We sell equipment by catalogue to schools, university labs and small workshops. Our customers want a low, radio-controlled carrier on rubber tracks, with a bare deck for their own instruments, boxes or robot arms. They drive it along corridors, across yards and over worn paving, at 0 to 40 °C, in dust and splashed water. It must turn on the spot.

Students stand close to it. One latching stop control must cut the drives and hold the machine on a slope without relying on software. It must be of the 22 mm panel type that we stock (IEC 60947-5-1). Customers do their own repairs with hand tools, and changing a track must not mean opening the hull.

We expect to sell 100 a year. This is a middle-priced product: cost matters, but a chassis that can be repaired for years matters more than the lowest price.

| Need | Target or limit |
|---|---|
| Payload in the middle of the deck | 50 kg |
| Mass without payload | 55 kg at most |
| Length, width, height | 850 x 700 x 310 mm at most |
| Deck | at least 500 x 350 mm |
| Clearance under the hull, between the tracks | at least 30 mm |
| Top speed on the level | at least 1.5 m/s |
| Slope with payload | 10° continuously; 30° for 10 s; held at 30° |
| Threshold, head on, without payload | 50 mm |
| Bump under one wheel or track, taken up without lifting the hull | 5 mm |
| Traction supply, to suit our chargers | 48 V, 720 W rated |
| Running time at rated power | at least 45 min |

# The design

**1. What each track must pull**

At the limits, 55 kg of robot and 50 kg of load weigh 1,030 N. A 30° slope asks 1,030 x sin 30° / 2 = 258 N of each track, and 10° asks 89 N. The running gear must also survive knocks, so I size the sprocket and idler supports for a 1 kN blow.

**2. Deck between the tracks**

A deck above the tracks could be wider, but would lift the load over their 271 mm tops. I put it between them at 208 mm, 393 mm wide and 578 mm long at its sides. The price is that a load wider than about 400 mm needs risers to clear the upper wheels.

The idler's axis stands at 153 mm. The tread under it is 153 - 58 - 19 = 76 mm up, so a 50 mm threshold meets a rising run of track. At the rear, the cover's corners lie within 89 mm of the sprocket's axis and the tread reaches 99 mm, so the track touches first.

**3. Sprung road wheels, stiffer at the rear**

Fixed wheels are cheaper, but a 5 mm bump would lift the hull. Eight milled aluminium arms, 62 mm long, swing 14° up, which is 15 mm of lift, and 2° down. All lead: a trailing front arm would put its pivot at x = -550, outside the side plate.

The sprocket's tread clears the floor by only 3 mm. With 10 N/mm at every wheel the payload would sink the hull 490 / 80 = 6 mm and ground it. The rear two pairs therefore have 22 N/mm and the front two 10, which leaves about 1 mm of sink or less at the sprockets. Polyurethane stops end the swing both ways.

**4. Two walls a side to hold the arms**

Each road wheel runs 77 mm outboard of its arm. A pin cantilevered from one thin wall would tilt it. Instead each pin spans 40 mm between a 1.5 mm steel tub and a 4 mm side plate.

At full lift a rear spring pushes with about 640 N, 20.75 mm from the tub's wall: 13 N m. If the wall took half above and half below over one 121 mm wheel pitch, that would be 6,600 / (121 x 1.5² / 6) = 145 MPa, and soft DC01 can yield at 140. So the springs bear on a box rail, with gussets up to the rim and down to the floor. Two welded brackets a side, with three M6 screws, carry the shear between plate and tub.

**5. Two gearmotors end to end across the hull**

Motors laid lengthwise would need right-angle gearboxes and, at 174 mm long with their brakes, would run well into the electronics bay. Across the hull they fit, with 24 mm between the brakes' screw heads.

The 14-tooth sprocket on a 37.5 mm pitch has a pitch radius of 83.6 mm. A 300 W, 3,000 rpm motor gives 0.95 N m; through 15:1, after losses, that is 13 N m rated, with 25 at peak.

| Duty | N m at each sprocket |
|---|---|
| 10° slope, laden | 7.5 |
| Turn on the spot: 1,030 x 0.9 x 0.363 / 4 / 0.496 x 0.0836 | 14, short |
| 30° slope, laden | 21.5, short |
| Brake, 2 N m x 15 | holds 30 |

A sprocket on the gearbox's own 14 mm shaft loses: 1 kN at 58 mm is 215 MPa before counting the keyway. A separate hollow shaft, 25 mm over its seats, runs in two 6005 bearings. There the lever is 30 mm and the stress 22 MPa. The outer bearing sees 1 kN x 49 / 19 = 2.6 kN, against a static rating of about 6.5.

**6. A sprocket that opens**

With two fixed flanges, the track's lugs would have to climb a rim. I turn and mill the sprocket from acetal with one flange, and close it outboard with a steel ring on fourteen M5 screws. With ring and outer wheel discs off, the track slides straight on. At the rear road wheel's full lift, the teeth pass between its discs with 3 mm each side.

Six hollow steel dowels carry the torque: 30 N m / (6 x 18 mm) = 278 N each, or 3 MPa on the acetal. Screws clamp on the dowels and not on the plastic.

**7. One wheel in three diameters**

Road, idler and upper wheels are 94, 116 and 130 mm. They share axle, hubs, spacer, two sealed 6001 bearings and cap; only the discs differ. The spacer is pressed into both hubs, so each wheel is one body on bearings 62 mm apart. The lugs run between the discs and guide the track.

The idler slides 14 mm back and 11 forward. An M6 screw in the nose pulls it, and its axle clamps it. A 1 kN blow, 35 mm out from the axle's 12 mm seat, gives 207 MPa there, and normalised C45 yields at about 305; the tug's M12 thread is still to be worked out.

**8. A shut bay for the electrics**

The motor bay is vented. Open vents would let dust and water onto the brakes and the stop button's contacts, so 6 mm of filter foam lies behind them, with a hole that the rear aerial fills. A bulkhead with foam lips round the leads and a gasket under the deck shut off the battery and electrics ahead of it. Long leads run in saddles along the walls, and no cable crosses a moving joint. Slack ahead of the bulkhead lets the rear cover come off with its fittings still plugged.

One stop contact feeds the contactor's coil and both spring-applied brakes. The other holds the battery's output on, so a welded contactor doesn't defeat it.

The deck is 1.5 mm sheet on three hat ribs, with a fourth ahead of the tub. If all 490 N stood on one rib's middle, over 273 mm, the moment would be 33 N m, or about 80 MPa in its 30 x 1 mm lower flange.

Users who had to drill the deck could drop swarf on the electrics and start a fire. A loose load could slide off: on a 30° slope, 50 kg pulls 490 x sin 30° = 245 N along the deck. So eight M6 clinch nuts sit under its edges to hold loads down, four a side and 120 mm apart, outside the gasket.

**Making, for 100 a year**

- Tub, plates, deck, cover, ribs and brackets: laser cut and bent steel, with no dedicated tools. Holes near bends are drilled afterwards.
- Hubs, axles, pins, housings and drive shafts: turned, with fits cut in one chucking where they must agree.
- Arms and tugs: milled.
- Discs and caps: injection moulded, since a year takes 2,400 discs and 1,200 caps.
- Bought: tracks, gearmotors, brakes, drivers, bearings, bushes, seals, battery, contactor, radio, switches and fasteners.

**Assembly and service**

1. Weld bulkhead, ledges, tray, rails, gussets and brackets to the tub; coat it.
2. Fit bump stops and springs, then pins, and swing each arm up to its spring.
3. Fit the side plates and the nose's cross member.
4. Build each drive on the bench and pass it in through its plate.
5. Fit tugs, axles and the wheels without outer discs.
6. Fit battery, electrics and leads, then rear cover and deck.
7. Fit sprockets, draw the idlers back and slide on the tracks. Add discs, caps and rings, then tension.

A track change undoes only step 7, down to the track; the sprockets and the hull stay as they are.

**Check against the brief**

| Target | Verdict |
|---|---|
| Payload 50 kg | ribs and springs carry it: 80 MPa against DC01's 140, and about 7 mm of the front wheels' 15; the spot welds under the ribs' ends are to be tested |
| Mass 55 kg | estimated at 46 kg; to be weighed |
| Size | met: 770 x 606 x 279 mm, over hub caps and the treads' moulding whiskers |
| Deck | met: 578 x 393 mm |
| Clearance 30 mm | met: 35 mm at the rear cover, about 34 laden |
| Speed 1.5 m/s | met: 14 x 37.5 mm x 200 rpm = 1.75 m/s |
| Slopes, turn on the spot | torque suffices for 10° and for turning, and the brakes for holding. Driving up 30° isn't shown: 25 - 21.5 = 3.5 N m a side is left for track drag. Drag and grip are to be tested, and the gear ratio raised if drag takes more |
| Threshold 50 mm | to be tested |
| Bump 5 mm | missed: unladen, a road wheel takes it on its spring, but laden the front wheels meet their stops after about 2 mm, and a sprocket has only 3 mm below it. The bump stops must be shorter, and the sprockets at least 5 + 1 = 6 mm up; the cushion left at full lift, the track's run and the motor leads' bends up to the bulkhead's window are to be worked out again |
| 48 V, 720 W | met: two drivers set to 7.5 A, x 48 V = 720 W. The buyer must be asked for the chargers' plug and current, to suit the socket and its 5 A fuse |
| 45 minutes | met on nominal capacity: 864 Wh / 754 W, electronics included, is 69 min |
| Stop control | met in the circuit, in a 22.3 mm notched hole; braking to be tested |
| Dust, splashes, 0 to 40 °C | to be tested; the vents' foam breaks splashes and holds coarse dust, but fine dust still gets into the motor bay, so the stop's contacts need a cover. The motors' cooling is to be tested too, with the foam clean and clogged, and the drivers' heat in the shut bay worked out for 40 °C |
| Repairs with hand tools | met: tracks, discs and electrics unscrew. Bearings, bushes and the sprockets' dowels need a press, so wheel cores, arms, sprockets, and drive housings with their shafts are sold with them already fitted, which makes dearer spares |
| Track change with the hull shut | met |
| Cost | not costed; parts, work and four moulds are to be priced before release |

These weak spots stay open, to be mended before release:

- A drop that puts all eight wheels on their stops at once would dent the tub's wall, which must be doubled behind the rails.
- The lugs' tips pass the sprocket's pockets closely, their corners about 0.5 mm from the round roots, and must be watched under full pull. If the track's tolerances use that up, the pockets must be deeper.
- Students' fingers can reach the nips between tracks and wheels. Guards aren't in the model yet.

I have still to put the shorter stops, raised sprockets, doubled walls, guards and the cover for the stop's contacts into the model that follows, and won't release it without them.

design.py (build123d, millimetres) builds the pieces and their assembly, and ends with product, the parts list, where each made piece names the folder of its shop programs. Its other words: bodies: what moves as one, the first standing still; joins: how the copies of a body hold; joints: a tree, each at 0 in the pose drawn; stops: copies that meet at the end of a range; couples: gears, screws, belts and cables; rolls: how it runs on the floor; springs: their two ends; cables: drawn only; order: each copy with the way it comes from, and how far; show: about six seconds of the product at work; along: threaded on before the wire is fixed; bends: pressed aside as the other moves; carries: the load of its use; yearly: how many are made in a year; spec: the ratings, loads, sizes and flows of such a product; drives: what moves each axis; tools: tool points with their payload. Part 1 of 3:

FILE: design.py
"""Rubber tracked robot chassis. x runs to the rear from the sprocket axis; a size named _W is a distance out from the centre plane."""
import math

from build123d import *


SIDES = (-1, 1)  # left, right
LIGHT, THIN, MEDIUM, STOUT, THICK = 1, 1.5, 2, 2.5, 4  # steel sheet; each is bent on a radius of one thickness
CLEAR = {3: 3.4, 4: 4.5, 5: 5.5, 6: 6.6, 12: 12.5}  # clearance holes
CLINCH_D, POST_D, POST_HIGH = 8.7, 7.1, 8  # shanks of the M6 clinch nut and the M4 clinch standoff
LEAD_IN = 0.5

# Wheel axes (x, z) and radii
SPROCKET_AT, SPROCKET_R, TEETH = (0, 102), 80, 14
ROAD_Z, ROAD_R, ROAD_PITCH = 66, 47, 121
ROAD_X = [-125 - k * ROAD_PITCH for k in range(4)]
IDLER_AT, IDLER_R = (-592, 153), 58
UPPER_AT, UPPER_R = (-200, 187), 65
AXLES = [*[(x, ROAD_Z) for x in ROAD_X], IDLER_AT, UPPER_AT]
CAP_TURNS = (64, 107, 89, 2, 65, 34)

# Track
TRACK_W, TRACK_WIDE, BELT, CORD = 248, 80, 8, 4  # the cords lie in the middle of the belt
LINKS, BAR, TREAD, BLOCKS = 45, 5.5, 11, 4
LUG_HIGH, LUG_LONG, LUG_WIDE = 22, 25, 32
WHISKER_D, WHISKER_HIGH, WHISKER_BARS = 2.5, 8, range(11, 21)  # left by the mould's vents
ARCH_REAR, ARCH_TOP, ARCH_NOSE, ARCH_RAMP = 700, 2300, 210, 220  # radii of the stiff belt between the wheels
NOSE_LEAVES = 122  # angle at which the belt leaves the idler

# Side plates
PLATE_W, PLATE_TOP, PLATE_LOW = 194, 204.5, 42
PLATE_NOSE_X, PLATE_CHIN_Z, PLATE_FOOT_X = -637, 110, -524
SLOT_AT, SLOT_LONG, SLOT_WIDE, SLOT_SLANT, SLOT_PITCH, SLOTS = (-517, 126), 118, 20, 49, 75, 6
RETRACT, ADVANCE = 14, 11  # travel of the idler; the belt's arches pull straight at 5

# Deck and rear cover
DECK_Z, DECK_FRONT, DECK_REAR, DECK_SKIRT = 208, -608, -30, 15
SKIRT_PLAY, SHOULDER_D, SKIRT_HOLE = 1, 5.5, 6  # room a side for paint and bending, which the screws' shoulders bridge
DECK_W = PLATE_W + SKIRT_PLAY + THIN
DECK_BOW_FRONT, DECK_BOW_REAR = 30, 21
DECK_SCREWS = [(x, 198.5) for x in (-510, -400, -290, -110)]
DECK_NUTS = [(x, side * 178) for side in SIDES for x in (-500, -380, -260, -140)]  # (x, y); they hold the load, outside the gasket and between the pins and axle nuts
RIB_X, RIB_LONG, RIB_WIDE, RIB_HIGH, RIB_FOOT = (-400, -256, -112), 294, 30, 15, 16
LEDGE_LONG, LEDGE_WIDE, LEDGE_HIGH = 40, 12, 16  # the ribs' ends stand on ledges inside the tub
NOSE_RIB_X, NOSE_RIB_LONG = -570, 372
KNEE, SLOPE, SLOPE_LONG, END_LEAN, END_LONG = (77.5, 141.5), 31, 122, 10, 108
COVER_SKIRT, COVER_LIP, COVER_GAP = 20, 14, 3.5
COVER_SCREW, COVER_EAR, GUIDE_SLOT = (-58, 182), 20, 7.4  # the screw lies ahead of the sprocket, where a key reaches it with the track on
VENT_LONG, VENT_HIGH, VENT_Y, VENT_DOWN = 124, 28, 76, (26, 69)
VENT_FOAM, VENT_FOAM_DOWN = (80, 294), 45  # it fits between the tub's walls, above the floor
FITTINGS_UP, FITTINGS_PITCH = 65, 100
PANEL_HOLE, PANEL_NOTCH = 22.3, (24.1, 3.2)  # IEC 60947-5-1 hole for 22 mm operators, with its notch against turning
DISPLAY_WINDOW, PORT_SCREWS = (26, 57), 38

# Tub
TUB_W, TUB_LOW, TUB_FRONT, TUB_FLANGE, TUB_FLANGE_END = 150, 55, -486, 16, -36
FLOOR_Z = TUB_LOW + THIN
MOTOR_HOLE, MOTOR_SEAL, MOTOR_SEAL_FLATS, GASKET, GASKET_WIDE = 81, (96, 55), 90, 3, 8
BULKHEAD_X, BULKHEAD_FLANGE = -53.5, 12  # it shuts the electrics off from the vented motor bay
ENTRY_Z, ENTRY_WINDOW, ENTRY_LAP = 170, (232, 20), 10  # the leads cross it side by side, between two lips of foam
LOOM_Z, LOOM_W, SADDLE_X = 160, TUB_W - THIN - 6, [-130 - 90 * k for k in range(4)]  # the long leads run along the walls
LOOP_X, LOOP_Z = (BULKHEAD_X - 10, BULKHEAD_X - 44), 108  # the rear cover's leads hang in service loops
SWITCH_AT, AERIAL_AT = (-100, LOOM_Z), (100, LOOM_Z)  # (y, z) on the front wall and the cross member
SWITCH_SHAFT, GROMMET_HOLE = 8, 12
AERIAL_CASE, AERIAL_HOLE, AERIAL_STUD = (44, 22, 10), 8.2, 8
REAR_AERIAL_Y, AERIAL_TAB, AERIAL_DEEP = 40, 36, AERIAL_CASE[2] + 0.5  # the second aerial looks out of a vent, from a tab of the floor

# Nose and tensioners
CROSS_HIGH, CROSS_FLANGE, CROSS_SCREW = 78, 26, (14, 24)
GUIDE_THICK, GUIDE_LONG, GUIDE_FLANGES = 3, 76, (36, 18)
TUG_WIDE, TUG_REACH, TUG_TAIL, TUG_DEEP, TENSION_W = 32, 23, 15, 32, 163
TUG_W = PLATE_W - THICK - GUIDE_THICK
TUG_TONGUE, TUG_THREADS = (26, 18, GUIDE_THICK - 0.5), (19.5, 15)  # depths of the M12 and the M6
SLIDE_D = 50
WASHERS = {5: (10, 5.3, 1), 6: (12, 6.4, 1.6), 8: (16, 8.4, 1.6), 12: (24, 13, 2.5)}  # ISO 7089
AXLE_W = PLATE_W + WASHERS[12][2]  # the face that an axle's collar bears on

# Suspension
ARM_LONG, ARM_HIGH, ARM_WIDE = 62, 22, 36.1
ARM_DROOP, ARM_SWING, ARM_SPARE = 2, 14, 2  # degrees from the ride height of the empty robot; the slot goes on past the squeezed bump stop
PIN_D, PIN_LONG, PIN_THREAD = 11.95, PLATE_W - THICK - TUB_W, 17
PIN_COLLAR_D, PIN_COLLAR, PIN_SPIGOT_D, PIN_SPIGOT, PIN_FLATS, PIN_PLAY = 17, 1.5, 11, THIN - 0.3, 9, 0.25
ARM_W = TUB_W + (PIN_COLLAR + PIN_LONG) / 2
BUSH_D, BUSH_LONG = 14, 12
SEAT_AT, SEAT_D, SEAT_DEEP = 42, 28, 4  # spring seat, from the pivot
# At the wheel the two rear pairs give 22 N/mm and the front pairs 10, so that the payload tips the hull off its sprockets
SPRING_BORE, SPRING_WIRE, SPRING_COILS, SPRING_FITTED, SPRING_FREE = 18, 3, 4, 46.8, 49
REAR_SPRING_WIRE, REAR_SPRING_COILS, REAR_SPRING_FREE = 4, 5, 50
SEAT_Z = ROAD_Z + ARM_HIGH / 2 - SEAT_DEEP
RAIL_Z, RAIL_LONG, RAIL_WIDE, RAIL_HIGH, RAIL_THICK, RAIL_CORNER = SEAT_Z + SPRING_FITTED, 396, 35, 15, 2, 3
RAIL_X = sum(ROAD_X) / 4 + ARM_LONG - SEAT_AT
GUSSET_ROOT, GUSSET_SNIPE, GUSSET_TOE = RAIL_WIDE - RAIL_CORNER, 4, 3
UPPER_GUSSET_HIGH, UPPER_GUSSET_TIP = PLATE_TOP - THIN - RAIL_Z - RAIL_HIGH, 13
LOWER_GUSSET_HIGH, LOWER_GUSSET_TIP = RAIL_Z - TUB_LOW, 8
UPPER_GUSSET_X = [x + ARM_LONG - SEAT_AT for x in (ROAD_X[0], ROAD_X[-1])]  # over the end springs
LOWER_GUSSET_X = [x + (ARM_LONG + ROAD_PITCH) / 2 for x in ROAD_X[1:3]]  # midway between two arms
BRACKET_TAB, BRACKET_NUT = (21, 22), 12  # a tab's length and width, and its nut's distance from the web's front
FRONT_BRACKET_HIGH, REAR_BRACKET_HIGH = LOWER_GUSSET_HIGH, 106  # on the tub's wall
FRONT_BRACKET_AT, REAR_BRACKET_AT = (-401, TUB_LOW + FRONT_BRACKET_HIGH / 2), (-50, TUB_LOW + REAR_BRACKET_HIGH / 2)
FRONT_TABS, REAR_TABS = [0], [k * REAR_BRACKET_HIGH / 2 for k in SIDES]
BRACKET_SCREWS = [(x + BRACKET_NUT, z + tab) for (x, z), tabs in ((FRONT_BRACKET_AT, FRONT_TABS), (REAR_BRACKET_AT, REAR_TABS)) for tab in tabs]
BUMP_LONG = 40  # the arm meets it at 8 degrees
PIVOTS = [(x + ARM_LONG, ROAD_Z) for x in ROAD_X]
PINS = [*PIVOTS, (-320, 184), (-80, 184)]
COLLAR_D, COLLAR_LONG = 20, AXLE_W - ARM_W - ARM_WIDE / 2
REBOUND_D, REBOUND_LONG, COLLAR_LIP_D, COLLAR_LIP = 24, 6, 23, 1.5

# Wheels: a disc's heights count from its place beside the lugs
WHEEL_GAP, DISC_WIDE, DISC_WALL, PARTING = 40, 18, 2.6, 2
HUB_R, HUB_TOP = 31, 21
DISC_W = TRACK_W + WHEEL_GAP / 2
WHEEL_BEARING, WHEEL_FLOAT = (12, 28, 8, 17.1), 0.3  # 6001: bore, outside, width, inner ring; the wheel's end play
HUB_BORE, HUB_SEAT, HUB_MOUTH = WHEEL_BEARING[1] - 0.02, 7, WHEEL_BEARING[1] + 0.3  # the seat is N7
HUB_NECK_D, HUB_NECK, HUB_CUP_D, HUB_CUP = 24, -3, 33, 3  # diameters, and the heights at which they begin
HUB_FLANGE_R, HUB_FLANGE, HUB_FLAT = 28, 6, 17.5
HUB_FACE, HUB_END, DISC_BORE = HUB_TOP - DISC_WALL, HUB_TOP - 0.2, HUB_CUP_D + 0.2
CAP_R, CAP_FLANGE, CAP_DOME_R, CAP_HIGH, CAP_SCREW_R = 29, 3, 17.5, 14, 24
SPACER_D, SPACER_LONG, SLEEVE_BORE = 18, WHEEL_GAP + 2 * HUB_NECK, 12.2
SPACER_BORE, SPACER_SEAT, SPACER_END, SPACER_PRESS = 13, 16, 9, 0.05
AXLE_STUD, AXLE_COLLAR, AXLE_FLATS, AXLE_NECK_D, AXLE_D = 26, 8, 17, 16, 11.99
AXLE_SHOULDER = DISC_W - WHEEL_GAP - HUB_SEAT - WHEEL_BEARING[2] - AXLE_W
AXLE_STEP = DISC_W + HUB_SEAT + WHEEL_BEARING[2] + WHEEL_FLOAT - AXLE_W
AXLE_TIP = AXLE_STEP + 14
AXLE_THREADS = (-4, AXLE_STEP + 1.3)  # where the M12 and the M8 end

# Drive: heights count out from the gearbox's face
DRIVE_W = PLATE_W - THICK
DRIVE_BEARING = (25, 47, 12, 32)  # 6005
BEARING_AT, BEARING_GAP = 3, 7
BEARING_SPACER, SHAFT_SEAT = (46.9, 41, BEARING_GAP - 0.1), DRIVE_BEARING[0] + 0.01  # end play for the outer rings; the seat is k5
BEARING_END = BEARING_AT + 2 * DRIVE_BEARING[2] + BEARING_GAP
SEAL = (30, 42, 7)  # DIN 3760
HOUSING_HOLE, HOUSING_D, HOUSING_FLANGE, HOUSING_NOSE_D, HOUSING_PCD = 82, 104, 8, 58, 93
HOUSING_SPIGOT, HOUSING_LONG = HOUSING_HOLE - 0.3, BEARING_END + SEAL[2] + 1
GEAR_PILOT, GEAR_PCD, GEAR_SHAFT, GEAR_KEY, RATIO = 50, 70, 14, 5, 15  # flange of a 60 mm planetary gearbox
GEAR_KEYWAY = GEAR_SHAFT / 2 + 2.3  # DIN 6885, from the axis
GEAR_LONG, MOTOR_D, MOTOR_LONG = 64, 70, 78
BRAKE_D, BRAKE_LONG, BRAKE_PCD, BRAKE_BORE, BRAKE_KEY, BRAKE_DISC, BRAKE_LEADS = 76, 32, 66, 10, 3, 5.5, 16.4
CLIP_GROOVE, CLIP_THICK = 23.9, 1.2  # DIN 471 for a 25 mm shaft
SHAFT_START, SHAFT_FLANGE_D, SHAFT_FLANGE, SHAFT_END, HUB_PCD = -0.5, 48, 8, 51, 36
PLUG_D, PLUG_DEEP = 22, 5  # DIN 443 core plug
DOWEL_D, DOWEL_BORE, DOWEL_EDGE, DOWEL_SUNK, DOWEL_HOLES = 7.98, 5.3, 0.3, 2.5, (7.9, 8.1)  # tight in the sprocket, sliding in the flange
SPROCKET_BACK, POCKET_LOW, TEETH_LOW, TEETH_TOP, POCKET_TOP = 37, 40, 41, 75, 78  # the teeth's tips pass between the rear road wheel's discs, 3 from each
POCKET_AT, POCKET_R, TOOTH_TIP = 69, 12, 7  # the round root clears a lug's tip as it swings in and out
DISH = ((41, 75), (36, 67), (25, 62))  # radius and floor of each step
DISH_FLOOR = DISH[-1][1]
DOWEL_LONG = DISH_FLOOR - SHAFT_END + DOWEL_SUNK
SPROCKET_BORE, SPROCKET_RECESS_D, SPROCKET_RECESS = 20, 88, 48
RING_D, RING_BORE, RING_PCD = 146, 95, 117
RING_PILOT, SPROCKET_SEAT, RING_HOLE = RING_BORE - 0.3, SHAFT_FLANGE_D + 0.1, (12, 15)  # the ring's holes: depth tapped and drilled

# Battery and electrics
BATTERY, BATTERY_X, BATTERY_PLAY, PAD, PAD_SQUEEZE = (115, 250, 72), -362, 0.5, 6, 2
BATTERY_Z = FLOOR_Z + LIGHT + PAD - PAD_SQUEEZE
STRAP_Y, STRAP_WIDE, STRAP_SCREW, TRAY_WIDE, TRAY_HIGH = 70, 30, 72, 94, 20
SHELF, SHELF_X, SHELF_POSTS = (214, 268, 4), -162, (198, 90)
POST_Z = TUB_LOW + POST_HIGH
SHELF_Z, STRAP_HIGH = POST_Z + SHELF[2], BATTERY_Z + BATTERY[2] - POST_Z
BOARD, BOARD_HOLES, BOARD_LIFT = (72, 76, 1.6), (64, 68), 8
# On the shelf: place (x, y, turn) and screw holes of each unit
DRIVERS, DRIVER_HOLES = [(-118, -96, 0), (-118, 96, 180)], [(x, y) for x in (-55, 55) for y in (-24, 24)]
CONTACTOR, CONTACTOR_HOLES = (-222, -100, 0), [(-28, 0), (28, 0)]
FUSES, FUSE_HOLES = (-222, -42, 0), [(-28, 0), (28, 0)]
BLOCK, BLOCK_HOLES = (-222, 14, 0), [(-33, 0), (33, 0)]
CONVERTER, CONVERTER_HOLES = (-222, 96, 0), [(-33, 0), (33, 0)]
RECEIVER, RECEIVER_HOLES = (-162, 0, 0), [(0, -27), (0, 27)]
RESISTOR, RESISTOR_HOLES = (-222, 52, 0), [(-30, 0), (30, 0)]
DIODE, DIODE_HOLES = (-162, -45, 0), [(-17, 0), (17, 0)]
CONTROLLER = (-98, 0, 0)
BOARD_SCREWS = [(i * BOARD_HOLES[0] / 2, j * BOARD_HOLES[1] / 2) for i in SIDES for j in SIDES]
# Sockets on the control board, (x, y)
SOCKETS = {"supply": (-27, 21), "stop": (27, 0), "contactor": (-27, -21), "radio": (-28, 1), "charger": (-28, -9), "left driver": (-6, -31), "right driver": (-6, 31), "left brake": (27, -18), "right brake": (27, 18)}

UP = (Align.CENTER, Align.CENTER, Align.MIN)
DOWN = (Align.CENTER, Align.CENTER, Align.MAX)


# Places

def polar(r, angle, about=(0, 0)):
    return about[0] + r * math.cos(math.radians(angle)), about[1] + r * math.sin(math.radians(angle))


def circle_of(pcd, count, start=0):
    return [polar(pcd / 2, start + k * 360 / count) for k in range(count)]


def across(at, y, way, turn=0):
    """A place on the cross axis through at (x, z), with its z along way * Y; turn counts from +X toward +Z."""
    return Location(Plane((at[0], y, at[1]), (1, 0, 0), (0, way, 0))) * Rot(0, 0, -way * turn)


def outward(side, at, w, turn=0):
    return across(at, side * w, side, turn)


def inward(side, at, w, turn=0):
    return across(at, side * w, -side, turn)


def on_slope(up, deep=0):
    """(x, z) of a point up the rear slope from its knee, and deep under its face."""
    return polar(-deep, 90 - SLOPE, polar(up, 180 - SLOPE, KNEE))


def on_end(down, deep=0):
    return polar(-deep, -END_LEAN, polar(down, -90 - END_LEAN, KNEE))


def panel(y, up=FITTINGS_UP):
    """A place on the rear slope: z out of it, x down it."""
    (x, z), (dx, dz), (nx, nz) = on_slope(up), polar(1, -SLOPE), polar(1, 90 - SLOPE)
    return Location(Plane((x, y, z), (dx, 0, dz), (nx, 0, nz)))


def end_face(y, down):
    (x, z), (dx, dz), (nx, nz) = on_end(down), polar(1, -90 - END_LEAN), polar(1, -END_LEAN)
    return Location(Plane((x, y, z), (dx, 0, dz), (nx, 0, nz)))


def front_wall(at, x=TUB_FRONT):
    return Location(Plane((x, *at), (0, 1, 0), (-1, 0, 0)))


def shelf(unit):
    return Location((unit[0], unit[1], SHELF_Z), (0, 0, unit[2]))


KNEE_SETBACK = math.tan(math.radians(90 + END_LEAN - SLOPE) / 2)  # of the corner, for each mm of depth
INNER_KNEE = on_slope(COVER_GAP * KNEE_SETBACK, COVER_GAP)
COVER_GUIDE = on_end(88, 12.5)  # a screw's head that the cover slides onto
AERIALS = [front_wall(AERIAL_AT, PLATE_NOSE_X), end_face(REAR_AERIAL_Y, VENT_DOWN[0]) * Location((0, 0, -AERIAL_DEEP), (0, 0, 90))]
GUIDE_FRONT = PLATE_NOSE_X + 2 * STOUT - IDLER_AT[0]  # from the idler
GUIDE_NUTS = [(PLATE_NOSE_X + CROSS_SCREW[0] - IDLER_AT[0], k * CROSS_SCREW[1]) for k in SIDES]
CROSS_SCREWS = [(IDLER_AT[0] + x, IDLER_AT[1] + z) for x, z in GUIDE_NUTS]
STRAP_SCREWS = [(BATTERY_X + i * STRAP_SCREW, j * STRAP_Y) for j in SIDES for i in SIDES]
POSTS = [(SHELF_X + i * SHELF_POSTS[0] / 2, j * SHELF_POSTS[1] / 2) for i in SIDES for j in SIDES]
UNITS = [*[(at, DRIVER_HOLES) for at in DRIVERS], (CONTACTOR, CONTACTOR_HOLES), (FUSES, FUSE_HOLES), (BLOCK, BLOCK_HOLES), (CONVERTER, CONVERTER_HOLES), (RECEIVER, RECEIVER_HOLES), (RESISTOR, RESISTOR_HOLES), (DIODE, DIODE_HOLES)]
UNIT_SCREWS = [tuple((shelf(at) * Pos(*hole)).position)[:2] for at, holes in UNITS for hole in holes]
BOARD_POSTS = [(CONTROLLER[0] + x, CONTROLLER[1] + y) for x, y in BOARD_SCREWS]


# Sketches that several pieces use

def outline(points, rounds=()):
    """A polygon; rounds gives corners by their numbers, with their radii."""
    with BuildSketch() as shape:
        with BuildLine():
            Polyline(*points, close=True)
        make_face()
        for corner, radius in dict(rounds).items():
            fillet(shape.vertices().sort_by_distance((*points[corner], 0))[0], radius)
    return shape.sketch


def tangent_faces(edge, part):
    normals = [face.normal_at(edge.center()) for face in part.faces() if edge in face.edges()]
    return normals[0].dot(normals[-1]) > 0.99


def bent_section(line, t):
    """Section of a bent sheet. One face runs through the corners of line, and the metal lies to its left."""
    points = [Vector(*p) for p in line]
    ways = [(b - a).normalized() for a, b in zip(points, points[1:])]
    lefts = [Vector(-v.Y, v.X) for v in (ways[0], *ways, ways[-1])]
    other = [p + (a + b) * (t / (1 + a.dot(b))) for p, a, b in zip(points, lefts, lefts[1:])]
    rounds = {}
    for k, (a, b) in enumerate(zip(ways, ways[1:]), 1):
        rounds[k], rounds[2 * len(line) - 1 - k] = (2 * t, t) if a.cross(b).Z > 0 else (t, 2 * t)
    return outline([(p.X, p.Y) for p in (*points, *other[::-1])], rounds)


def operator_hole():
    """Its notch lies toward -x."""
    with BuildSketch() as hole:
        Circle(PANEL_HOLE / 2)
        Rectangle(PANEL_NOTCH[0] - PANEL_HOLE / 2, PANEL_NOTCH[1], align=(Align.MAX, Align.CENTER))
    return hole.sketch


def double_d(d, flats):
    """A circle with two flats, which lie along x."""
    with BuildSketch() as shape:
        Circle(d / 2)
        Rectangle(2 * d, flats, mode=Mode.INTERSECT)
    return shape.sketch


def half_section(points, rounds=()):
    """The (radius, height) outline of a round piece, ready to revolve about Z."""
    return Plane.XZ * outline(points, rounds)


# Hull

def make_side_plate():
    """Drawn in the side view: its y is the height."""
    chin = (PLATE_FOOT_X - (PLATE_CHIN_Z - PLATE_LOW) / math.tan(math.radians(SLOT_SLANT)), PLATE_CHIN_Z)
    brow = (INNER_KNEE[0] - (PLATE_TOP - INNER_KNEE[1]) / math.tan(math.radians(SLOPE)), PLATE_TOP)
    heel = (INNER_KNEE[0] - (INNER_KNEE[1] - PLATE_LOW) * math.tan(math.radians(END_LEAN)), PLATE_LOW)
    corners = [(PLATE_FOOT_X, PLATE_LOW), heel, INNER_KNEE, brow, (DECK_FRONT, PLATE_TOP), (PLATE_NOSE_X, IDLER_AT[1] + CROSS_HIGH / 2), (PLATE_NOSE_X, PLATE_CHIN_Z), chin]
    free = math.degrees(0.5 / ARM_LONG)  # the rebound sleeve has 0.5 a side in its slot
    with BuildPart() as plate:
        with BuildSketch():
            add(outline(corners, {0: 15, 1: 4, 2: 4, 3: 4, 4: 6, 5: 4, 6: 4, 7: 15}))
            with Locations(*[(SLOT_AT[0] + k * SLOT_PITCH, SLOT_AT[1]) for k in range(SLOTS)]):
                SlotOverall(SLOT_LONG, SLOT_WIDE, rotation=-SLOT_SLANT, mode=Mode.SUBTRACT)
            for pivot in PIVOTS:  # curved slots for the road wheels' axles
                with BuildLine(mode=Mode.PRIVATE) as swing:
                    CenterArc(pivot, ARM_LONG, 180 + ARM_DROOP - free, 2 * free - ARM_DROOP - ARM_SWING - ARM_SPARE)
                SlotArc(swing.wire(), REBOUND_D + 1, mode=Mode.SUBTRACT)
            with Locations((IDLER_AT[0] + (RETRACT - ADVANCE) / 2, IDLER_AT[1])):
                SlotOverall(RETRACT + ADVANCE + 12, CLEAR[12], mode=Mode.SUBTRACT)
            for d, places in ((HOUSING_HOLE, [SPROCKET_AT]), (CLEAR[12], [UPPER_AT]), (CLEAR[6], PINS + CROSS_SCREWS + BRACKET_SCREWS)):
                with Locations(*places):
                    Circle(d / 2, mode=Mode.SUBTRACT)
        extrude(amount=THICK)
        fillet([e for e in plate.edges().filter_by(Axis.Z) if not tangent_faces(e, plate.part)], 1.5)  # where two slots run together
        with Locations(*[(x, z, THICK) for x, z in (*DECK_SCREWS, COVER_SCREW, COVER_GUIDE)]):
            Hole(4 / 2)  # M4
        with Locations((*SPROCKET_AT, THICK)), PolarLocations(HOUSING_PCD / 2, 6):
            Hole(4 / 2)  # M4
    return plate.part


def make_tub():
    """Floor, three walls and their flanges from one blank; the bulkhead is the fourth wall. The two front corners are MIG welded from floor to rim, and seam sealer closes what stays open."""
    bend, rim = 2 * THIN, TUB_W + TUB_FLANGE
    shoulder = PLATE_TOP - 10
    floor_end = INNER_KNEE[0] - (INNER_KNEE[1] - TUB_LOW - 5) * math.tan(math.radians(END_LEAN))
    slope_end = INNER_KNEE[0] - (shoulder - INNER_KNEE[1]) / math.tan(math.radians(SLOPE))
    inside = TUB_W - THIN
    tab_tip = on_end(VENT_DOWN[0] - AERIAL_CASE[1] / 2, AERIAL_DEEP)
    tab_root = (tab_tip[0] - (tab_tip[1] - TUB_LOW) * math.tan(math.radians(END_LEAN)), TUB_LOW)
    with BuildPart() as tub:
        with BuildSketch(Plane.YZ.offset(TUB_FRONT + bend)):
            add(bent_section([(-rim, PLATE_TOP - THIN), (-TUB_W, PLATE_TOP - THIN), (-TUB_W, TUB_LOW), (TUB_W, TUB_LOW), (TUB_W, PLATE_TOP - THIN), (rim, PLATE_TOP - THIN)], THIN))
        extrude(amount=KNEE[0] - TUB_FRONT)
        with BuildSketch(Plane.XZ):  # the walls follow the rear cover
            add(outline([(floor_end, 0), (floor_end, TUB_LOW + 5), INNER_KNEE, (slope_end, shoulder), (TUB_FLANGE_END, shoulder), (TUB_FLANGE_END, 220), (100, 220), (100, 0)], {2: 4, 4: 3}))
        extrude(amount=rim, both=True, mode=Mode.SUBTRACT)
        with BuildSketch(Plane.XZ):
            add(bent_section([(TUB_FRONT - TUB_FLANGE, PLATE_TOP - THIN), (TUB_FRONT, PLATE_TOP - THIN), (TUB_FRONT, TUB_LOW), (TUB_FRONT + 10, TUB_LOW)], THIN))
        extrude(amount=TUB_W - bend, both=True)
        middle, high = (TUB_LOW + PLATE_TOP) / 2, PLATE_TOP - TUB_LOW - 2 * bend
        with Locations((TUB_FRONT + THIN / 2, 0, middle)):  # the walls close the corners to 0.3
            Box(THIN, 2 * (inside - 0.3), high)
        with Locations(*[(TUB_FRONT + bend, side * (TUB_W - THIN / 2), middle) for side in SIDES]):
            Box(2 * THIN, THIN, high)
        with BuildSketch(Plane.XZ):
            with Locations(*PINS):
                add(double_d(PIN_SPIGOT_D + PIN_PLAY, PIN_FLATS + PIN_PLAY))
            with Locations(SPROCKET_AT):
                Circle(MOTOR_HOLE / 2)
        extrude(amount=TUB_W, both=True, mode=Mode.SUBTRACT)
        with BuildSketch(Plane(front_wall(SWITCH_AT))):
            add(operator_hole())
        extrude(amount=2 * THIN, both=True, mode=Mode.SUBTRACT)
        with Locations(front_wall(AERIAL_AT)):
            Hole(GROMMET_HOLE / 2, 2 * THIN)
        with Locations((tab_root[0] - 2 * bend, REAR_AERIAL_Y, TUB_LOW)):  # the aerial's tab, between two reliefs
            Box(30, AERIAL_TAB + 2 * bend, 2 * bend, align=(Align.MIN, Align.CENTER, Align.CENTER), mode=Mode.SUBTRACT)
        with BuildSketch(Plane.XZ.offset(-REAR_AERIAL_Y)):
            add(bent_section([(tab_root[0] - 10, TUB_LOW), tab_root, tab_tip], THIN))
        extrude(amount=AERIAL_TAB / 2, both=True)
        with BuildSketch(Plane(AERIALS[1])):
            add(double_d(AERIAL_HOLE, AERIAL_HOLE - 1))
        extrude(amount=2 * THIN, both=True, mode=Mode.SUBTRACT)
        with Locations(*[(x, y, FLOOR_Z) for x, y in STRAP_SCREWS + POSTS]):
            Hole(POST_D / 2, 2 * THIN)
    return tub.part


def make_bulkhead():
    """Its front is x = 0, and its flanges point to the rear."""
    half, bend = TUB_W - THIN, 2 * LIGHT
    with BuildPart() as bulkhead:
        with BuildSketch(Plane.XY.offset(FLOOR_Z + bend)):
            add(bent_section([(BULKHEAD_FLANGE, half), (0, half), (0, -half), (BULKHEAD_FLANGE, -half)], LIGHT))
        extrude(amount=PLATE_TOP - FLOOR_Z - 2 * bend, dir=(0, 0, 1))
        with BuildSketch(Plane.XZ):
            add(bent_section([(TUB_FLANGE, PLATE_TOP), (0, PLATE_TOP), (0, FLOOR_Z), (BULKHEAD_FLANGE, FLOOR_Z)], LIGHT))
        extrude(amount=half - bend, both=True)
        with BuildSketch(Plane.YZ):
            with Locations((0, ENTRY_Z)):
                RectangleRounded(*ENTRY_WINDOW, 4)
        extrude(amount=LIGHT, mode=Mode.SUBTRACT)
    return bulkhead.part


def make_cable_seal():
    """One of two lips over the bulkhead's window. Its edge lies along y, notched for each lead."""
    with BuildPart() as lip:
        with BuildSketch():
            Rectangle(ENTRY_WINDOW[1] / 2 + ENTRY_LAP, ENTRY_WINDOW[0] + 2 * ENTRY_LAP, align=(Align.MIN, Align.CENTER))
            for y, d in ENTRIES.values():
                with Locations((0, y)):
                    Circle(d / 2, mode=Mode.SUBTRACT)
        extrude(amount=PAD / 2, both=True)
    return lip.part


def make_motor_seal():
    """Half of a foam ring that closes the tub's wall round the gearbox; a flat clears the rear bracket's weld."""
    with BuildPart() as half:
        with BuildSketch():
            add(double_d(MOTOR_SEAL[0], MOTOR_SEAL_FLATS))
            Circle(MOTOR_SEAL[1] / 2, mode=Mode.SUBTRACT)
            split(bisect_by=Plane.YZ)
        extrude(amount=PAD)
    return half.part


def make_spring_rail():
    """A box section on the tub's wall, which the springs and bump stops bear against."""
    with BuildPart() as rail:
        with BuildSketch(Plane.YZ):
            with Locations((RAIL_WIDE / 2, RAIL_HIGH / 2)):
                RectangleRounded(RAIL_WIDE, RAIL_HIGH, RAIL_CORNER)
                RectangleRounded(RAIL_WIDE - 2 * RAIL_THICK, RAIL_HIGH - 2 * RAIL_THICK, RAIL_CORNER - RAIL_THICK, mode=Mode.SUBTRACT)
        extrude(amount=RAIL_LONG / 2, both=True)
        with Locations((0, ARM_W - TUB_W, RAIL_THICK)), GridLocations(ROAD_PITCH, 0, 4, 1):
            Hole(4 / 2, 2 * RAIL_THICK)  # M4
    return rail.part


def gusset(*tip):
    """Its root lies along x on the spring rail, and its back along y on the tub's wall; the corner between them is sniped to clear the rail's weld."""
    with BuildPart() as plate:
        with BuildSketch():
            add(outline([(0, GUSSET_SNIPE), (GUSSET_SNIPE, 0), (GUSSET_ROOT, 0), (GUSSET_ROOT, GUSSET_TOE), *tip]))
        extrude(amount=STOUT / 2, both=True)
    return plate.part


def make_upper_gusset():
    """Sets the spring rail's height."""
    high = UPPER_GUSSET_HIGH
    return gusset((UPPER_GUSSET_TIP, high), (GUSSET_SNIPE, high), (0, high - GUSSET_SNIPE))


def make_lower_gusset():
    """Braces the spring rail to the tub's floor; at its tip the weld fills the gap to the floor's bend."""
    return gusset((LOWER_GUSSET_TIP, LOWER_GUSSET_HIGH), (0, LOWER_GUSSET_HIGH))


def bracket(high, tabs):
    """A web that stands on the tub's wall, z = 0, with tabs that the side plate is screwed to. It takes the shear that would tilt the pins in the wall, and serves on either side."""
    long, wide = BRACKET_TAB
    half = max(high, 2 * tabs[-1] + wide) / 2
    with BuildPart() as web:
        with BuildSketch(*[Plane.XZ.offset(tab) for tab in tabs]):
            add(bent_section([(long, PIN_LONG), (0, PIN_LONG), (0, GUSSET_ROOT)], STOUT))
        extrude(amount=wide / 2, both=True)
        fillet(web.edges().filter_by(Axis.Z).group_by(Axis.X)[-1], 3)
        with BuildSketch(Plane.YZ):
            add(outline([(-high / 2, 0), (high / 2, 0), (half, GUSSET_ROOT), (-half, GUSSET_ROOT)]))
        extrude(amount=STOUT, dir=(1, 0, 0))
        with Locations(*[(BRACKET_NUT, tab, PIN_LONG) for tab in tabs]):
            Hole(CLINCH_D / 2)
    return web.part


def make_front_bracket():
    """Stands between the two front arms, and braces the spring rail to the floor as a lower gusset does."""
    return bracket(FRONT_BRACKET_HIGH, FRONT_TABS)


def make_rear_bracket():
    """Stands where the bulkhead backs the wall; its tabs hold the side plate above and below the drive."""
    return bracket(REAR_BRACKET_HIGH, REAR_TABS)


def make_rib_ledge():
    """An angle inside the tub's wall, which takes a rib's load and sets the deck's height. Its top is z = 0."""
    with BuildPart() as ledge:
        with BuildSketch(Plane.YZ):
            add(bent_section([(LEDGE_WIDE, 0), (0, 0), (0, -LEDGE_HIGH)], MEDIUM))
        extrude(amount=LEDGE_LONG / 2, both=True)
    return ledge.part


def make_cross_member():
    """A channel between the plates' noses. It takes the idlers' moments and the tension screws, and carries the main switch's knob and an aerial."""
    with BuildPart() as member:
        with BuildSketch(Plane.XZ):
            add(bent_section([(CROSS_FLANGE, CROSS_HIGH / 2), (0, CROSS_HIGH / 2), (0, -CROSS_HIGH / 2), (CROSS_FLANGE, -CROSS_HIGH / 2)], STOUT))
        extrude(amount=PLATE_W - THICK - 1, both=True)
        with BuildSketch(Plane.YZ):
            with GridLocations(2 * TENSION_W, 0, 2, 1):
                Circle(CLEAR[6] / 2)
            with Locations((SWITCH_AT[0], SWITCH_AT[1] - IDLER_AT[1])):
                Circle(SWITCH_SHAFT / 2 + 0.5)
            with Locations((AERIAL_AT[0], AERIAL_AT[1] - IDLER_AT[1])):
                add(double_d(AERIAL_HOLE, AERIAL_HOLE - 1))
        extrude(amount=STOUT, mode=Mode.SUBTRACT)
    return member.part


def make_tug_guide():
    """A channel that doubles the side plate round the idler's slot, welded into the cross member's end. The idler's axis is z."""
    half, rear, (deep, shallow) = CROSS_HIGH / 2 - STOUT, GUIDE_FRONT + GUIDE_LONG, GUIDE_FLANGES
    with BuildPart() as guide:
        with BuildSketch(Plane.YZ.offset(GUIDE_FRONT)):
            add(bent_section([(-half, deep), (-half, 0), (half, 0), (half, deep)], GUIDE_THICK))
        extrude(amount=GUIDE_LONG, dir=(1, 0, 0))
        with BuildSketch(Plane.XZ):
            add(outline([(0, deep), (rear, shallow), (rear, deep)]))
        extrude(amount=half, both=True, mode=Mode.SUBTRACT)
        with BuildSketch():
            with Locations(((RETRACT - ADVANCE) / 2, 0)):
                SlotOverall(TUG_TONGUE[0] + RETRACT + ADVANCE + 2, TUG_TONGUE[1] + 0.6)
            with Locations(*GUIDE_NUTS):
                Circle(CLINCH_D / 2)
        extrude(amount=GUIDE_THICK, mode=Mode.SUBTRACT)
    return guide.part


def make_tug():
    """A block that holds the idler's axle, and that the tension screw draws forward; its tongue runs in the guide."""
    long, (axle_thread, screw_thread) = TUG_REACH + TUG_TAIL, TUG_THREADS
    with BuildPart() as tug:
        with Locations((long / 2 - TUG_REACH, 0)):
            Box(long, TUG_WIDE, TUG_DEEP, align=UP)
        fillet(tug.edges().filter_by(Axis.Z), 2)
        with BuildSketch():
            SlotOverall(*TUG_TONGUE[:2])
        extrude(amount=-TUG_TONGUE[2])
        Hole(10.2 / 2)
        with Locations((0, 0, axle_thread)):
            Cylinder(12 / 2, TUG_DEEP, align=DOWN, mode=Mode.SUBTRACT)  # M12
        with Locations(Location((screw_thread - TUG_REACH, 0, TUG_W - TENSION_W), (0, 90, 0))):
            Cylinder(6 / 2, long, align=DOWN, mode=Mode.SUBTRACT)  # M6
            Cylinder(CLEAR[6] / 2, long, align=UP, mode=Mode.SUBTRACT)
    return tug.part


def make_slide_plate():
    """Lies outside the side plate. Its rim and the tug's nose bear 48 apart, so that the slackened idler slides without cocking."""
    return sleeve(SLIDE_D, CLEAR[12], STOUT, 0)


def make_deck():
    flat = DECK_W - 2 * THIN
    with BuildPart() as deck:
        with BuildSketch(Plane.YZ.offset(DECK_FRONT)):
            add(bent_section([(DECK_W, DECK_Z - DECK_SKIRT), (DECK_W, DECK_Z), (-DECK_W, DECK_Z), (-DECK_W, DECK_Z - DECK_SKIRT)], THIN))
        extrude(amount=DECK_REAR - DECK_FRONT)
        fillet(deck.edges().filter_by(Axis.Y).group_by(Axis.Z)[0], 2)
        for x, bow in ((DECK_FRONT, -DECK_BOW_FRONT), (DECK_REAR, DECK_BOW_REAR)):
            with BuildSketch(Plane.XY.offset(DECK_Z - THIN)):
                with BuildLine():
                    ThreePointArc((x, -flat), (x + bow, 0), (x, flat))
                    Line((x, flat), (x, -flat))
                make_face()
            extrude(amount=THIN, dir=(0, 0, 1))
        with BuildSketch(Plane.XZ):
            with Locations(*DECK_SCREWS):
                Circle(SKIRT_HOLE / 2)
            with Locations(UPPER_AT):  # clears the axle's washer
                Circle(WASHERS[12][0] / 2 + 1)
        extrude(amount=DECK_W, both=True, mode=Mode.SUBTRACT)
        with Locations(*[(x, y, DECK_Z) for x, y in DECK_NUTS]):
            Hole(CLINCH_D / 2, 2 * THIN)
    return deck.part


def make_deck_rib(long=RIB_LONG):
    """Hat section under the deck."""
    half = RIB_WIDE / 2
    with BuildPart() as rib:
        with BuildSketch(Plane.XZ):
            add(bent_section([(-half - RIB_FOOT, -LIGHT), (-half, -LIGHT), (-half, -RIB_HIGH), (half, -RIB_HIGH), (half, -LIGHT), (half + RIB_FOOT, -LIGHT)], LIGHT))
        extrude(amount=long / 2, both=True)
    return rib.part


def make_nose_rib():
    """Spans from plate to plate ahead of the tub, where the robot is lifted."""
    return make_deck_rib(NOSE_RIB_LONG)


def make_deck_gasket():
    """A frame round the electrics' bay, of soft half-closed EPDM foam: 8 kPa, or 100 N in all, squeeze it by the third that seats the deck."""
    front, rear, half = TUB_FRONT - 2 * THIN, BULKHEAD_X + 2 * THIN, TUB_W + 2 * THIN
    with BuildPart() as gasket:
        with BuildSketch():
            with Locations(((front + rear) / 2, 0)):
                RectangleRounded(rear - front + 2 * GASKET_WIDE, 2 * (half + GASKET_WIDE), 2 * GASKET_WIDE)
                RectangleRounded(rear - front, 2 * half, GASKET_WIDE, mode=Mode.SUBTRACT)
        extrude(amount=GASKET)
    return gasket.part


def make_rear_cover():
    """Control slope and vented end, with skirts that lap over the side plates."""
    bend, start = 2 * THIN, 3  # a relief at each end of the knee
    mitre = start + (COVER_SKIRT - bend) * KNEE_SETBACK
    lip = END_LONG - bend - 1
    front, top, low = COVER_SCREW[0] - COVER_EAR / 2, COVER_SCREW[1] + COVER_EAR / 2, COVER_SCREW[1] - COVER_EAR / 2
    root = on_slope((low - on_slope(0, COVER_SKIRT)[1]) / math.sin(math.radians(SLOPE)), COVER_SKIRT)
    ear = [(on_slope(SLOPE_LONG, bend)[0], top), (front, top), (front, low), root]
    with BuildPart() as cover:
        with BuildSketch(Plane.XZ):
            add(bent_section([on_end(END_LONG, COVER_LIP), on_end(END_LONG), KNEE, on_slope(SLOPE_LONG)], THIN))
        extrude(amount=DECK_W - bend - 1, both=True)
        for face, way, point, long, end, rounds in ((panel(0, 0), -1, on_slope, SLOPE_LONG, ear, {2: 1, 3: 5, 4: 5}), (end_face(0, 0), 1, on_end, lip, [on_end(lip, COVER_SKIRT)], {2: 2})):
            with BuildSketch(Plane(face * Plane.YZ.offset(way * start).location)):
                add(bent_section([(DECK_W, -bend - 1), (DECK_W, 0), (-DECK_W, 0), (-DECK_W, -bend - 1)], THIN))
                with Locations((0, -bend - 1)):
                    Rectangle(3 * DECK_W, 2, mode=Mode.SUBTRACT)
            extrude(amount=way * (long - start))
            with BuildSketch(Plane.XZ.offset(-DECK_W), Plane.XZ.offset(DECK_W - THIN)):  # the skirts meet in a mitre
                add(outline([point(start, bend), point(long, bend), *end, point(mitre, COVER_SKIRT)], rounds))
            extrude(amount=THIN, dir=(0, -1, 0))
        with BuildSketch(Plane.XZ):
            with Locations(COVER_SCREW):
                Circle(SKIRT_HOLE / 2)
            with Locations((COVER_GUIDE[0] - COVER_SKIRT / 2, COVER_GUIDE[1])):  # open to the front
                SlotCenterToCenter(COVER_SKIRT + 2, GUIDE_SLOT)
            with Locations(SPROCKET_AT):  # clears the bearing housing
                Circle(HOUSING_D / 2 + 2)
        extrude(amount=DECK_W, both=True, mode=Mode.SUBTRACT)
        with BuildSketch(Plane(end_face(0, 0))):
            with Locations(*[(down, side * VENT_Y) for down in VENT_DOWN for side in SIDES]):
                SlotOverall(VENT_LONG, VENT_HIGH, rotation=90)
        extrude(amount=2 * THIN, both=True, mode=Mode.SUBTRACT)
        with BuildSketch(Plane(panel(0))):
            with Locations((0, -FITTINGS_PITCH)):
                RectangleRounded(*DISPLAY_WINDOW, 0.5)
            add(operator_hole())
            with Locations((0, FITTINGS_PITCH)):
                Circle(PANEL_HOLE / 2)
            with Locations((0, FITTINGS_PITCH)), GridLocations(0, PORT_SCREWS, 1, 2):
                Circle(CLEAR[3] / 2)
        extrude(amount=2 * THIN, both=True, mode=Mode.SUBTRACT)
    return cover.part


def make_vent_filter():
    """Open-celled foam behind the rear cover's vents; the aerial fills its hole. Drawn in its place on the cover's end, with x down it."""
    with BuildPart() as sheet:
        with BuildSketch(Plane.XY.offset(-THIN)):
            with Locations((VENT_FOAM_DOWN, 0)):
                Rectangle(*VENT_FOAM)
            with Locations((VENT_DOWN[0], REAR_AERIAL_Y)):
                SlotOverall(*AERIAL_CASE[:2], rotation=90, mode=Mode.SUBTRACT)
        extrude(amount=-PAD)
    return sheet.part


# Suspension

def make_arm():
    """Pivot at the origin, axle at -x, spring seat toward +y; it serves on either side."""
    with BuildPart() as arm:
        with BuildSketch():
            with Locations((-ARM_LONG / 2, 0)):
                SlotCenterToCenter(ARM_LONG, ARM_HIGH)
        extrude(amount=ARM_WIDE / 2, both=True)
        Hole(BUSH_D / 2)
        chamfer([e for e in arm.edges().filter_by(GeomType.CIRCLE) if e.radius < ARM_HIGH / 2 - 1], LEAD_IN)
        with Locations((-ARM_LONG, 0)):
            Hole(12 / 2)  # M12
        with BuildSketch(Plane.XZ.offset(-ARM_HIGH / 2)):
            with Locations((-SEAT_AT, 0)):
                Circle(SEAT_D / 2)
        extrude(amount=SEAT_DEEP, mode=Mode.SUBTRACT)
    return arm.part


def make_pin():
    """Pivot of an arm, and spacer between tub and side plate; M6 at both ends. Its spigot's flats keep it from turning in the tub's wall."""
    r, collar, c = PIN_D / 2, PIN_COLLAR_D / 2, LEAD_IN
    with BuildPart() as pin:
        add(half_section([(0, 0), (collar, 0), (collar, PIN_COLLAR), (r, PIN_COLLAR), (r, PIN_LONG - c), (r - c, PIN_LONG), (0, PIN_LONG)]))
        revolve(axis=Axis.Z)
        extrude(double_d(PIN_SPIGOT_D, PIN_FLATS), amount=-PIN_SPIGOT)
        Hole(5 / 2)
        for z, align in ((PIN_THREAD, DOWN), (PIN_LONG - PIN_THREAD, UP)):
            with Locations((0, 0, z)):
                Cylinder(6 / 2, PIN_LONG, align=align, mode=Mode.SUBTRACT)
    return pin.part


def sleeve(d, bore, long, edge=LEAD_IN):
    with BuildPart() as tube:
        Cylinder(d / 2, long, align=UP)
        if edge:
            chamfer(tube.edges().filter_by(GeomType.CIRCLE), edge)
        Hole(bore / 2)
    return tube.part


def make_stop_collar():
    """The rebound sleeve is shut in between its lip and the arm."""
    with BuildPart() as collar:
        Cylinder(COLLAR_D / 2, COLLAR_LONG, align=UP)
        with Locations((0, 0, COLLAR_LONG)):
            Cylinder(COLLAR_LIP_D / 2, COLLAR_LIP, align=DOWN)
        rims = collar.edges().filter_by(GeomType.CIRCLE).sort_by(Axis.Z)
        chamfer([rims[0], rims[-1]], LEAD_IN)
        Hole(SLEEVE_BORE / 2)
    return collar.part


def make_spring(wire=SPRING_WIRE):
    return sleeve(SPRING_BORE + 2 * wire, SPRING_BORE, SPRING_FITTED, 0)


def make_rear_spring():
    return make_spring(REAR_SPRING_WIRE)


# Wheels

def make_axle():
    """Its collar bears on z = 0. M12 inboard; M8 outboard, where the nut clamps its washer on a shoulder and leaves the bearings their end play."""
    c, r, neck, collar = LEAD_IN, AXLE_D / 2, AXLE_NECK_D / 2, COLLAR_D / 2
    with BuildPart() as axle:
        add(half_section([(0, -AXLE_STUD), (4.8, -AXLE_STUD), (6, 1.2 - AXLE_STUD), (6, 0), (collar, 0), (collar, AXLE_COLLAR - c), (collar - c, AXLE_COLLAR), (neck, AXLE_COLLAR), (neck, AXLE_SHOULDER),
                          (r, AXLE_SHOULDER), (r, AXLE_STEP - c), (r - c, AXLE_STEP), (4, AXLE_STEP), (4, AXLE_TIP - 1), (3, AXLE_TIP), (0, AXLE_TIP)]))
        revolve(axis=Axis.Z)
        with Locations(*[(0, side * (AXLE_FLATS / 2 + 2), 0) for side in SIDES]):  # spanner flats
            Box(COLLAR_D, 4, AXLE_COLLAR, align=UP, mode=Mode.SUBTRACT)
    return axle.part

def spacer_end():
    """The (radius, height) outline of one end, from its face to the tube."""
    seat, half, c = (SPACER_SEAT + SPACER_PRESS) / 2, SPACER_LONG / 2, LEAD_IN
    return [(seat - c / 2, half + SPACER_END), (seat, half + SPACER_END - c), (seat, half), (SPACER_D / 2, half)]


def make_wheel_spacer():
    """The tube between a wheel's discs. Pressed into both hubs, it makes them one body on two bearings."""
    end = [(SPACER_BORE / 2, SPACER_LONG / 2 + SPACER_END), *spacer_end()]
    with BuildPart() as spacer:
        add(half_section([*end, *[(r, -z) for r, z in end[::-1]]]))
        revolve(axis=Axis.Z)
    return spacer.part


def hub_bore():
    """The (radius, height) outline from the mouth down to the spacer's seat; the floor bears on the outer ring only."""
    mouth, seat, land = HUB_MOUTH / 2, HUB_BORE / 2, HUB_SEAT + WHEEL_BEARING[2] + LEAD_IN
    return [(mouth + LEAD_IN, HUB_END), (mouth, HUB_END - LEAD_IN), (mouth, land + LEAD_IN), (seat, land), (seat, HUB_SEAT), (seat - 1.8, HUB_SEAT), (seat - 1.8, HUB_SEAT - 1), (SPACER_SEAT / 2, HUB_SEAT - 1)]


def make_wheel_hub():
    """Holds a bearing, and a disc on its three-cornered flange; the track's lugs pass its flats."""
    neck, cup, back, c = HUB_NECK_D / 2, HUB_CUP_D / 2, HUB_FACE - HUB_FLANGE, LEAD_IN
    with BuildPart() as hub:
        add(half_section([*hub_bore(), (SPACER_SEAT / 2, HUB_NECK + c / 2), (SPACER_SEAT / 2 + c / 2, HUB_NECK), (neck - c, HUB_NECK), (neck, HUB_NECK + c), (neck, HUB_CUP), (cup - c, HUB_CUP), (cup, HUB_CUP + c),
                          (cup, back), (HUB_FLANGE_R, back), (HUB_FLANGE_R, HUB_FACE), (cup, HUB_FACE), (cup, HUB_END - c), (cup - c, HUB_END)]))
        revolve(axis=Axis.Z)
        with PolarLocations(HUB_FLAT, 3, 60):
            Box(HUB_FLANGE_R, 2 * HUB_FLANGE_R, HUB_END, align=(Align.MIN, Align.CENTER, Align.MIN), mode=Mode.SUBTRACT)
        with Locations((0, 0, HUB_FACE)), PolarLocations(CAP_SCREW_R, 3):
            Hole(4 / 2)  # M4
    return hub.part


def wheel_disc(r, rim, edge, proud, dish, holes):
    """A disc of radius r with a rim that is rim wide, rounded by edge, and stands proud on both faces; its web lies dish under the rim."""
    low, top = -proud, DISC_WIDE + proud
    web, draft = top - dish, math.tan(math.radians(1))
    wall, foot = DISC_WALL, HUB_R + 2
    outside = [(0, HUB_TOP), (HUB_R, HUB_TOP), (foot, web), (r - rim - 1.5, web), (r - rim, top), (r - (top - PARTING) * draft, top), (r, PARTING), (r - 1, low)]
    under_rim = [(r - wall - 0.5, top - wall), (r - rim + 1.8, top - wall), (r - rim + 0.3, web - wall)] if rim > 3 * wall else [(r - wall - 0.5, web - 1), (r - wall - 1.7, web - 1), (r - rim - 1.5, web - wall)]
    inside = [(r - wall - 0.2, low), *under_rim, (foot - 2.2, web - wall), (HUB_R - 1.6, HUB_FACE), (0, HUB_FACE)]
    with BuildPart() as disc:
        add(half_section([*outside, *inside], {1: 1.5, 2: 1.5, 3: 1.5, 4: 1, 5: edge, 9: 0.7, 10: 0.7, 11: 1.5, 12: 1.5, 13: 1}))
        revolve(axis=Axis.Z)
        if holes:
            with Locations((0, 0, HUB_TOP)):
                Hole(DISC_BORE / 2)
                with PolarLocations(CAP_SCREW_R, 3):
                    Hole(CLEAR[4] / 2)
    return disc.part


def make_road_disc(holes=True):
    return wheel_disc(ROAD_R, 4.5, 2.5, 0, 3, holes)


def make_idler_disc(holes=True):
    return wheel_disc(IDLER_R, 4, 1.5, 2, 5, holes)


def make_upper_disc(holes=True):
    return wheel_disc(UPPER_R, 14, 1, 0, 4, holes)


def make_hub_cap():
    """Covers the axle's nut; the ribs inside centre it in the hub."""
    wall, legs = 2.5, 4
    with BuildPart() as cap:
        add(half_section([(0, CAP_HIGH), (CAP_DOME_R - 0.6, CAP_HIGH), (CAP_DOME_R, CAP_FLANGE), (CAP_R - 0.06, CAP_FLANGE), (CAP_R, 0), (CAP_DOME_R - wall, 0), (CAP_DOME_R - wall - 0.6, CAP_HIGH - wall), (0, CAP_HIGH - wall)], {1: 2, 2: 1.2, 3: 1, 6: 1}))
        revolve(axis=Axis.Z)
        for k in range(6):
            plane = Plane.XY.rotated((0, 0, 30 + 60 * k))
            with BuildSketch(plane.offset(CAP_HIGH - wall + 0.5)):
                with Locations((13.4, 0)):
                    Rectangle(4.4, 2)
            with BuildSketch(plane):
                with Locations((13.6, 0)):
                    Rectangle(4.2, 1.7)
            loft()
            with BuildSketch(plane):
                with Locations((12.7, 0)):
                    Rectangle(2.4, 1.7)
            extrude(amount=-legs, taper=1)
        with Locations((0, 0, CAP_FLANGE)), PolarLocations(CAP_SCREW_R, 3):
            Hole(CLEAR[4] / 2)
    return cap.part


# Drive

def pocket_flank():
    """The angle, on the root's circle, at which the flank of a pocket that opens toward +x leaves for the tooth's tip."""
    tip = polar(SPROCKET_R, 180 / TEETH - math.degrees(TOOTH_TIP / 2 / SPROCKET_R))
    return math.degrees(math.atan2(tip[1], tip[0] - POCKET_AT) + math.acos(POCKET_R / math.dist(tip, (POCKET_AT, 0))))


def dish_steps():
    """The (radius, height) outline of the dished centre, from the sprocket's face down to its bore."""
    tops, c = [POCKET_TOP + MEDIUM, *[floor for _, floor in DISH]], LEAD_IN
    return [*[point for (r, floor), top in zip(DISH, tops) for point in ((r + c, top), (r, top - c), (r, floor))], (SPROCKET_BORE / 2, DISH_FLOOR)]


def make_sprocket():
    """Inner flange, fourteen teeth and a dished centre; the ring closes its pockets outboard."""
    face, pilot, c = POCKET_TOP + MEDIUM, RING_PILOT / 2, LEAD_IN
    root = polar(POCKET_R, pocket_flank(), (POCKET_AT, 0))
    beyond = polar(SPROCKET_R - POCKET_AT + 10, pocket_flank() - 90, root)
    with BuildPart() as sprocket:
        add(half_section([(SPROCKET_BORE / 2, SHAFT_END), (SPROCKET_SEAT / 2, SHAFT_END), (SPROCKET_SEAT / 2, SPROCKET_RECESS + c), (SPROCKET_SEAT / 2 + c, SPROCKET_RECESS), (SPROCKET_RECESS_D / 2, SPROCKET_RECESS),
                          (SPROCKET_RECESS_D / 2, SPROCKET_BACK), (RING_D / 2, SPROCKET_BACK), (RING_D / 2, TEETH_LOW), (SPROCKET_R, TEETH_LOW), (SPROCKET_R, TEETH_TOP), (RING_D / 2, TEETH_TOP),
                          (RING_D / 2, POCKET_TOP), (pilot, POCKET_TOP), (pilot, face - c), (pilot - c, face), *dish_steps()]))
        revolve(axis=Axis.Z)
        with BuildSketch(mode=Mode.PRIVATE) as pocket:
            with BuildLine():
                Polyline(root, beyond, (beyond[0], -beyond[1]), (root[0], -root[1]))
                ThreePointArc((root[0], -root[1]), (POCKET_AT - POCKET_R, 0), root)
            make_face()
        with BuildSketch(Plane.XY.offset(POCKET_LOW)):
            with PolarLocations(0, TEETH):
                add(pocket.sketch)
        extrude(amount=POCKET_TOP - POCKET_LOW, dir=(0, 0, 1), mode=Mode.SUBTRACT)
        with Locations((0, 0, POCKET_TOP)), PolarLocations(RING_PCD / 2, TEETH, 180 / TEETH):
            Cylinder(5 / 2, RING_HOLE[0], align=DOWN, mode=Mode.SUBTRACT)  # M5
            Cylinder(4.2 / 2, RING_HOLE[1], align=DOWN, mode=Mode.SUBTRACT)
        with Locations((0, 0, DISH_FLOOR)), PolarLocations(HUB_PCD / 2, 6):
            Hole(DOWEL_HOLES[0] / 2)
    return sprocket.part


def make_drive_dowel():
    """A hollow dowel round each hub screw. It carries the torque, and the screw tightens on it and not on the acetal."""
    return sleeve(DOWEL_D, DOWEL_BORE, DOWEL_LONG, DOWEL_EDGE)


def make_ring():
    with BuildPart() as ring:
        with BuildSketch():
            Circle(RING_D / 2)
            Circle(RING_BORE / 2, mode=Mode.SUBTRACT)
            with PolarLocations(RING_PCD / 2, TEETH, 180 / TEETH):
                Circle(CLEAR[5] / 2, mode=Mode.SUBTRACT)
        extrude(amount=MEDIUM)
    return ring.part


def make_drive_shaft():
    """Hollow, with a DIN 6885 keyway for the gearbox's shaft; a core plug shuts bore and keyway outboard."""
    r, seal, flange, c = SHAFT_SEAT / 2, SEAL[0] / 2, SHAFT_FLANGE_D / 2, LEAD_IN
    groove, neck = BEARING_AT - CLIP_THICK - 0.1, SHAFT_END - SHAFT_FLANGE
    with BuildPart() as shaft:
        add(half_section([(GEAR_SHAFT / 2 + c, SHAFT_START), (r - c, SHAFT_START), (r, SHAFT_START + c), (r, groove), (CLIP_GROOVE / 2, groove), (CLIP_GROOVE / 2, BEARING_AT), (r, BEARING_AT), (r, BEARING_END), (seal - c, BEARING_END), (seal, BEARING_END + 1.4),
                          (seal, neck), (flange, neck), (flange, SHAFT_END - c), (flange - c, SHAFT_END), (PLUG_D / 2 + c, SHAFT_END), (PLUG_D / 2, SHAFT_END - c),
                          (PLUG_D / 2, SHAFT_END - PLUG_DEEP), (GEAR_SHAFT / 2, SHAFT_END - PLUG_DEEP), (GEAR_SHAFT / 2, SHAFT_START + c)]))
        revolve(axis=Axis.Z)
        Box(GEAR_KEYWAY, GEAR_KEY, 3 * SHAFT_END, align=(Align.MIN, Align.CENTER, Align.CENTER), mode=Mode.SUBTRACT)
        with Locations((0, 0, SHAFT_END)), PolarLocations(HUB_PCD / 2, 6):
            CounterBoreHole(5 / 2, DOWEL_HOLES[1] / 2, DOWEL_SUNK, SHAFT_FLANGE + 1)  # M5
    return shaft.part


def make_bearing_housing():
    """Holds both bearings and the seal; the gearbox's pilot shuts the bearings in."""
    spigot, flange, nose, bore, c = HOUSING_SPIGOT / 2, HOUSING_D / 2, HOUSING_NOSE_D / 2, DRIVE_BEARING[1] / 2, LEAD_IN
    face, seal, pilot = THICK + HOUSING_FLANGE, SEAL[1] / 2, GEAR_PILOT / 2
    with BuildPart() as housing:
        add(half_section([(pilot + c, 0), (spigot - c, 0), (spigot, c), (spigot, THICK), (flange, THICK), (flange, face - c), (flange - c, face), (nose, face), (nose, HOUSING_LONG - 1), (nose - 1, HOUSING_LONG),
                          (seal + c, HOUSING_LONG), (seal, HOUSING_LONG - c), (seal, BEARING_END), (bore, BEARING_END), (bore, BEARING_AT + 0.2 + c), (bore + c, BEARING_AT + 0.2), (pilot, BEARING_AT + 0.2), (pilot, c)]))
        revolve(axis=Axis.Z)
        with Locations((0, 0, face)):
            with PolarLocations(HOUSING_PCD / 2, 6):
                Hole(CLEAR[4] / 2)
            with PolarLocations(GEAR_PCD / 2, 4, 45):
                Hole(CLEAR[5] / 2)
    return housing.part


def make_bearing_spacer():
    """Between the two outer rings."""
    return sleeve(*BEARING_SPACER)


# Battery and shelf

def make_battery_tray():
    half = BATTERY[1] / 2 + BATTERY_PLAY + LIGHT
    with BuildPart() as tray:
        with BuildSketch(Plane.YZ):
            add(bent_section([(-half, TRAY_HIGH), (-half, 0), (half, 0), (half, TRAY_HIGH)], LIGHT))
        extrude(amount=TRAY_WIDE / 2, both=True)
        fillet(tray.edges().filter_by(Axis.Y).group_by(Axis.Z)[-1], 4)
    return tray.part


def make_battery_pad():
    with BuildPart() as pad:
        with BuildSketch():
            RectangleRounded(TRAY_WIDE - 4, BATTERY[1] - 10, 5)
        extrude(amount=PAD)
    return pad.part
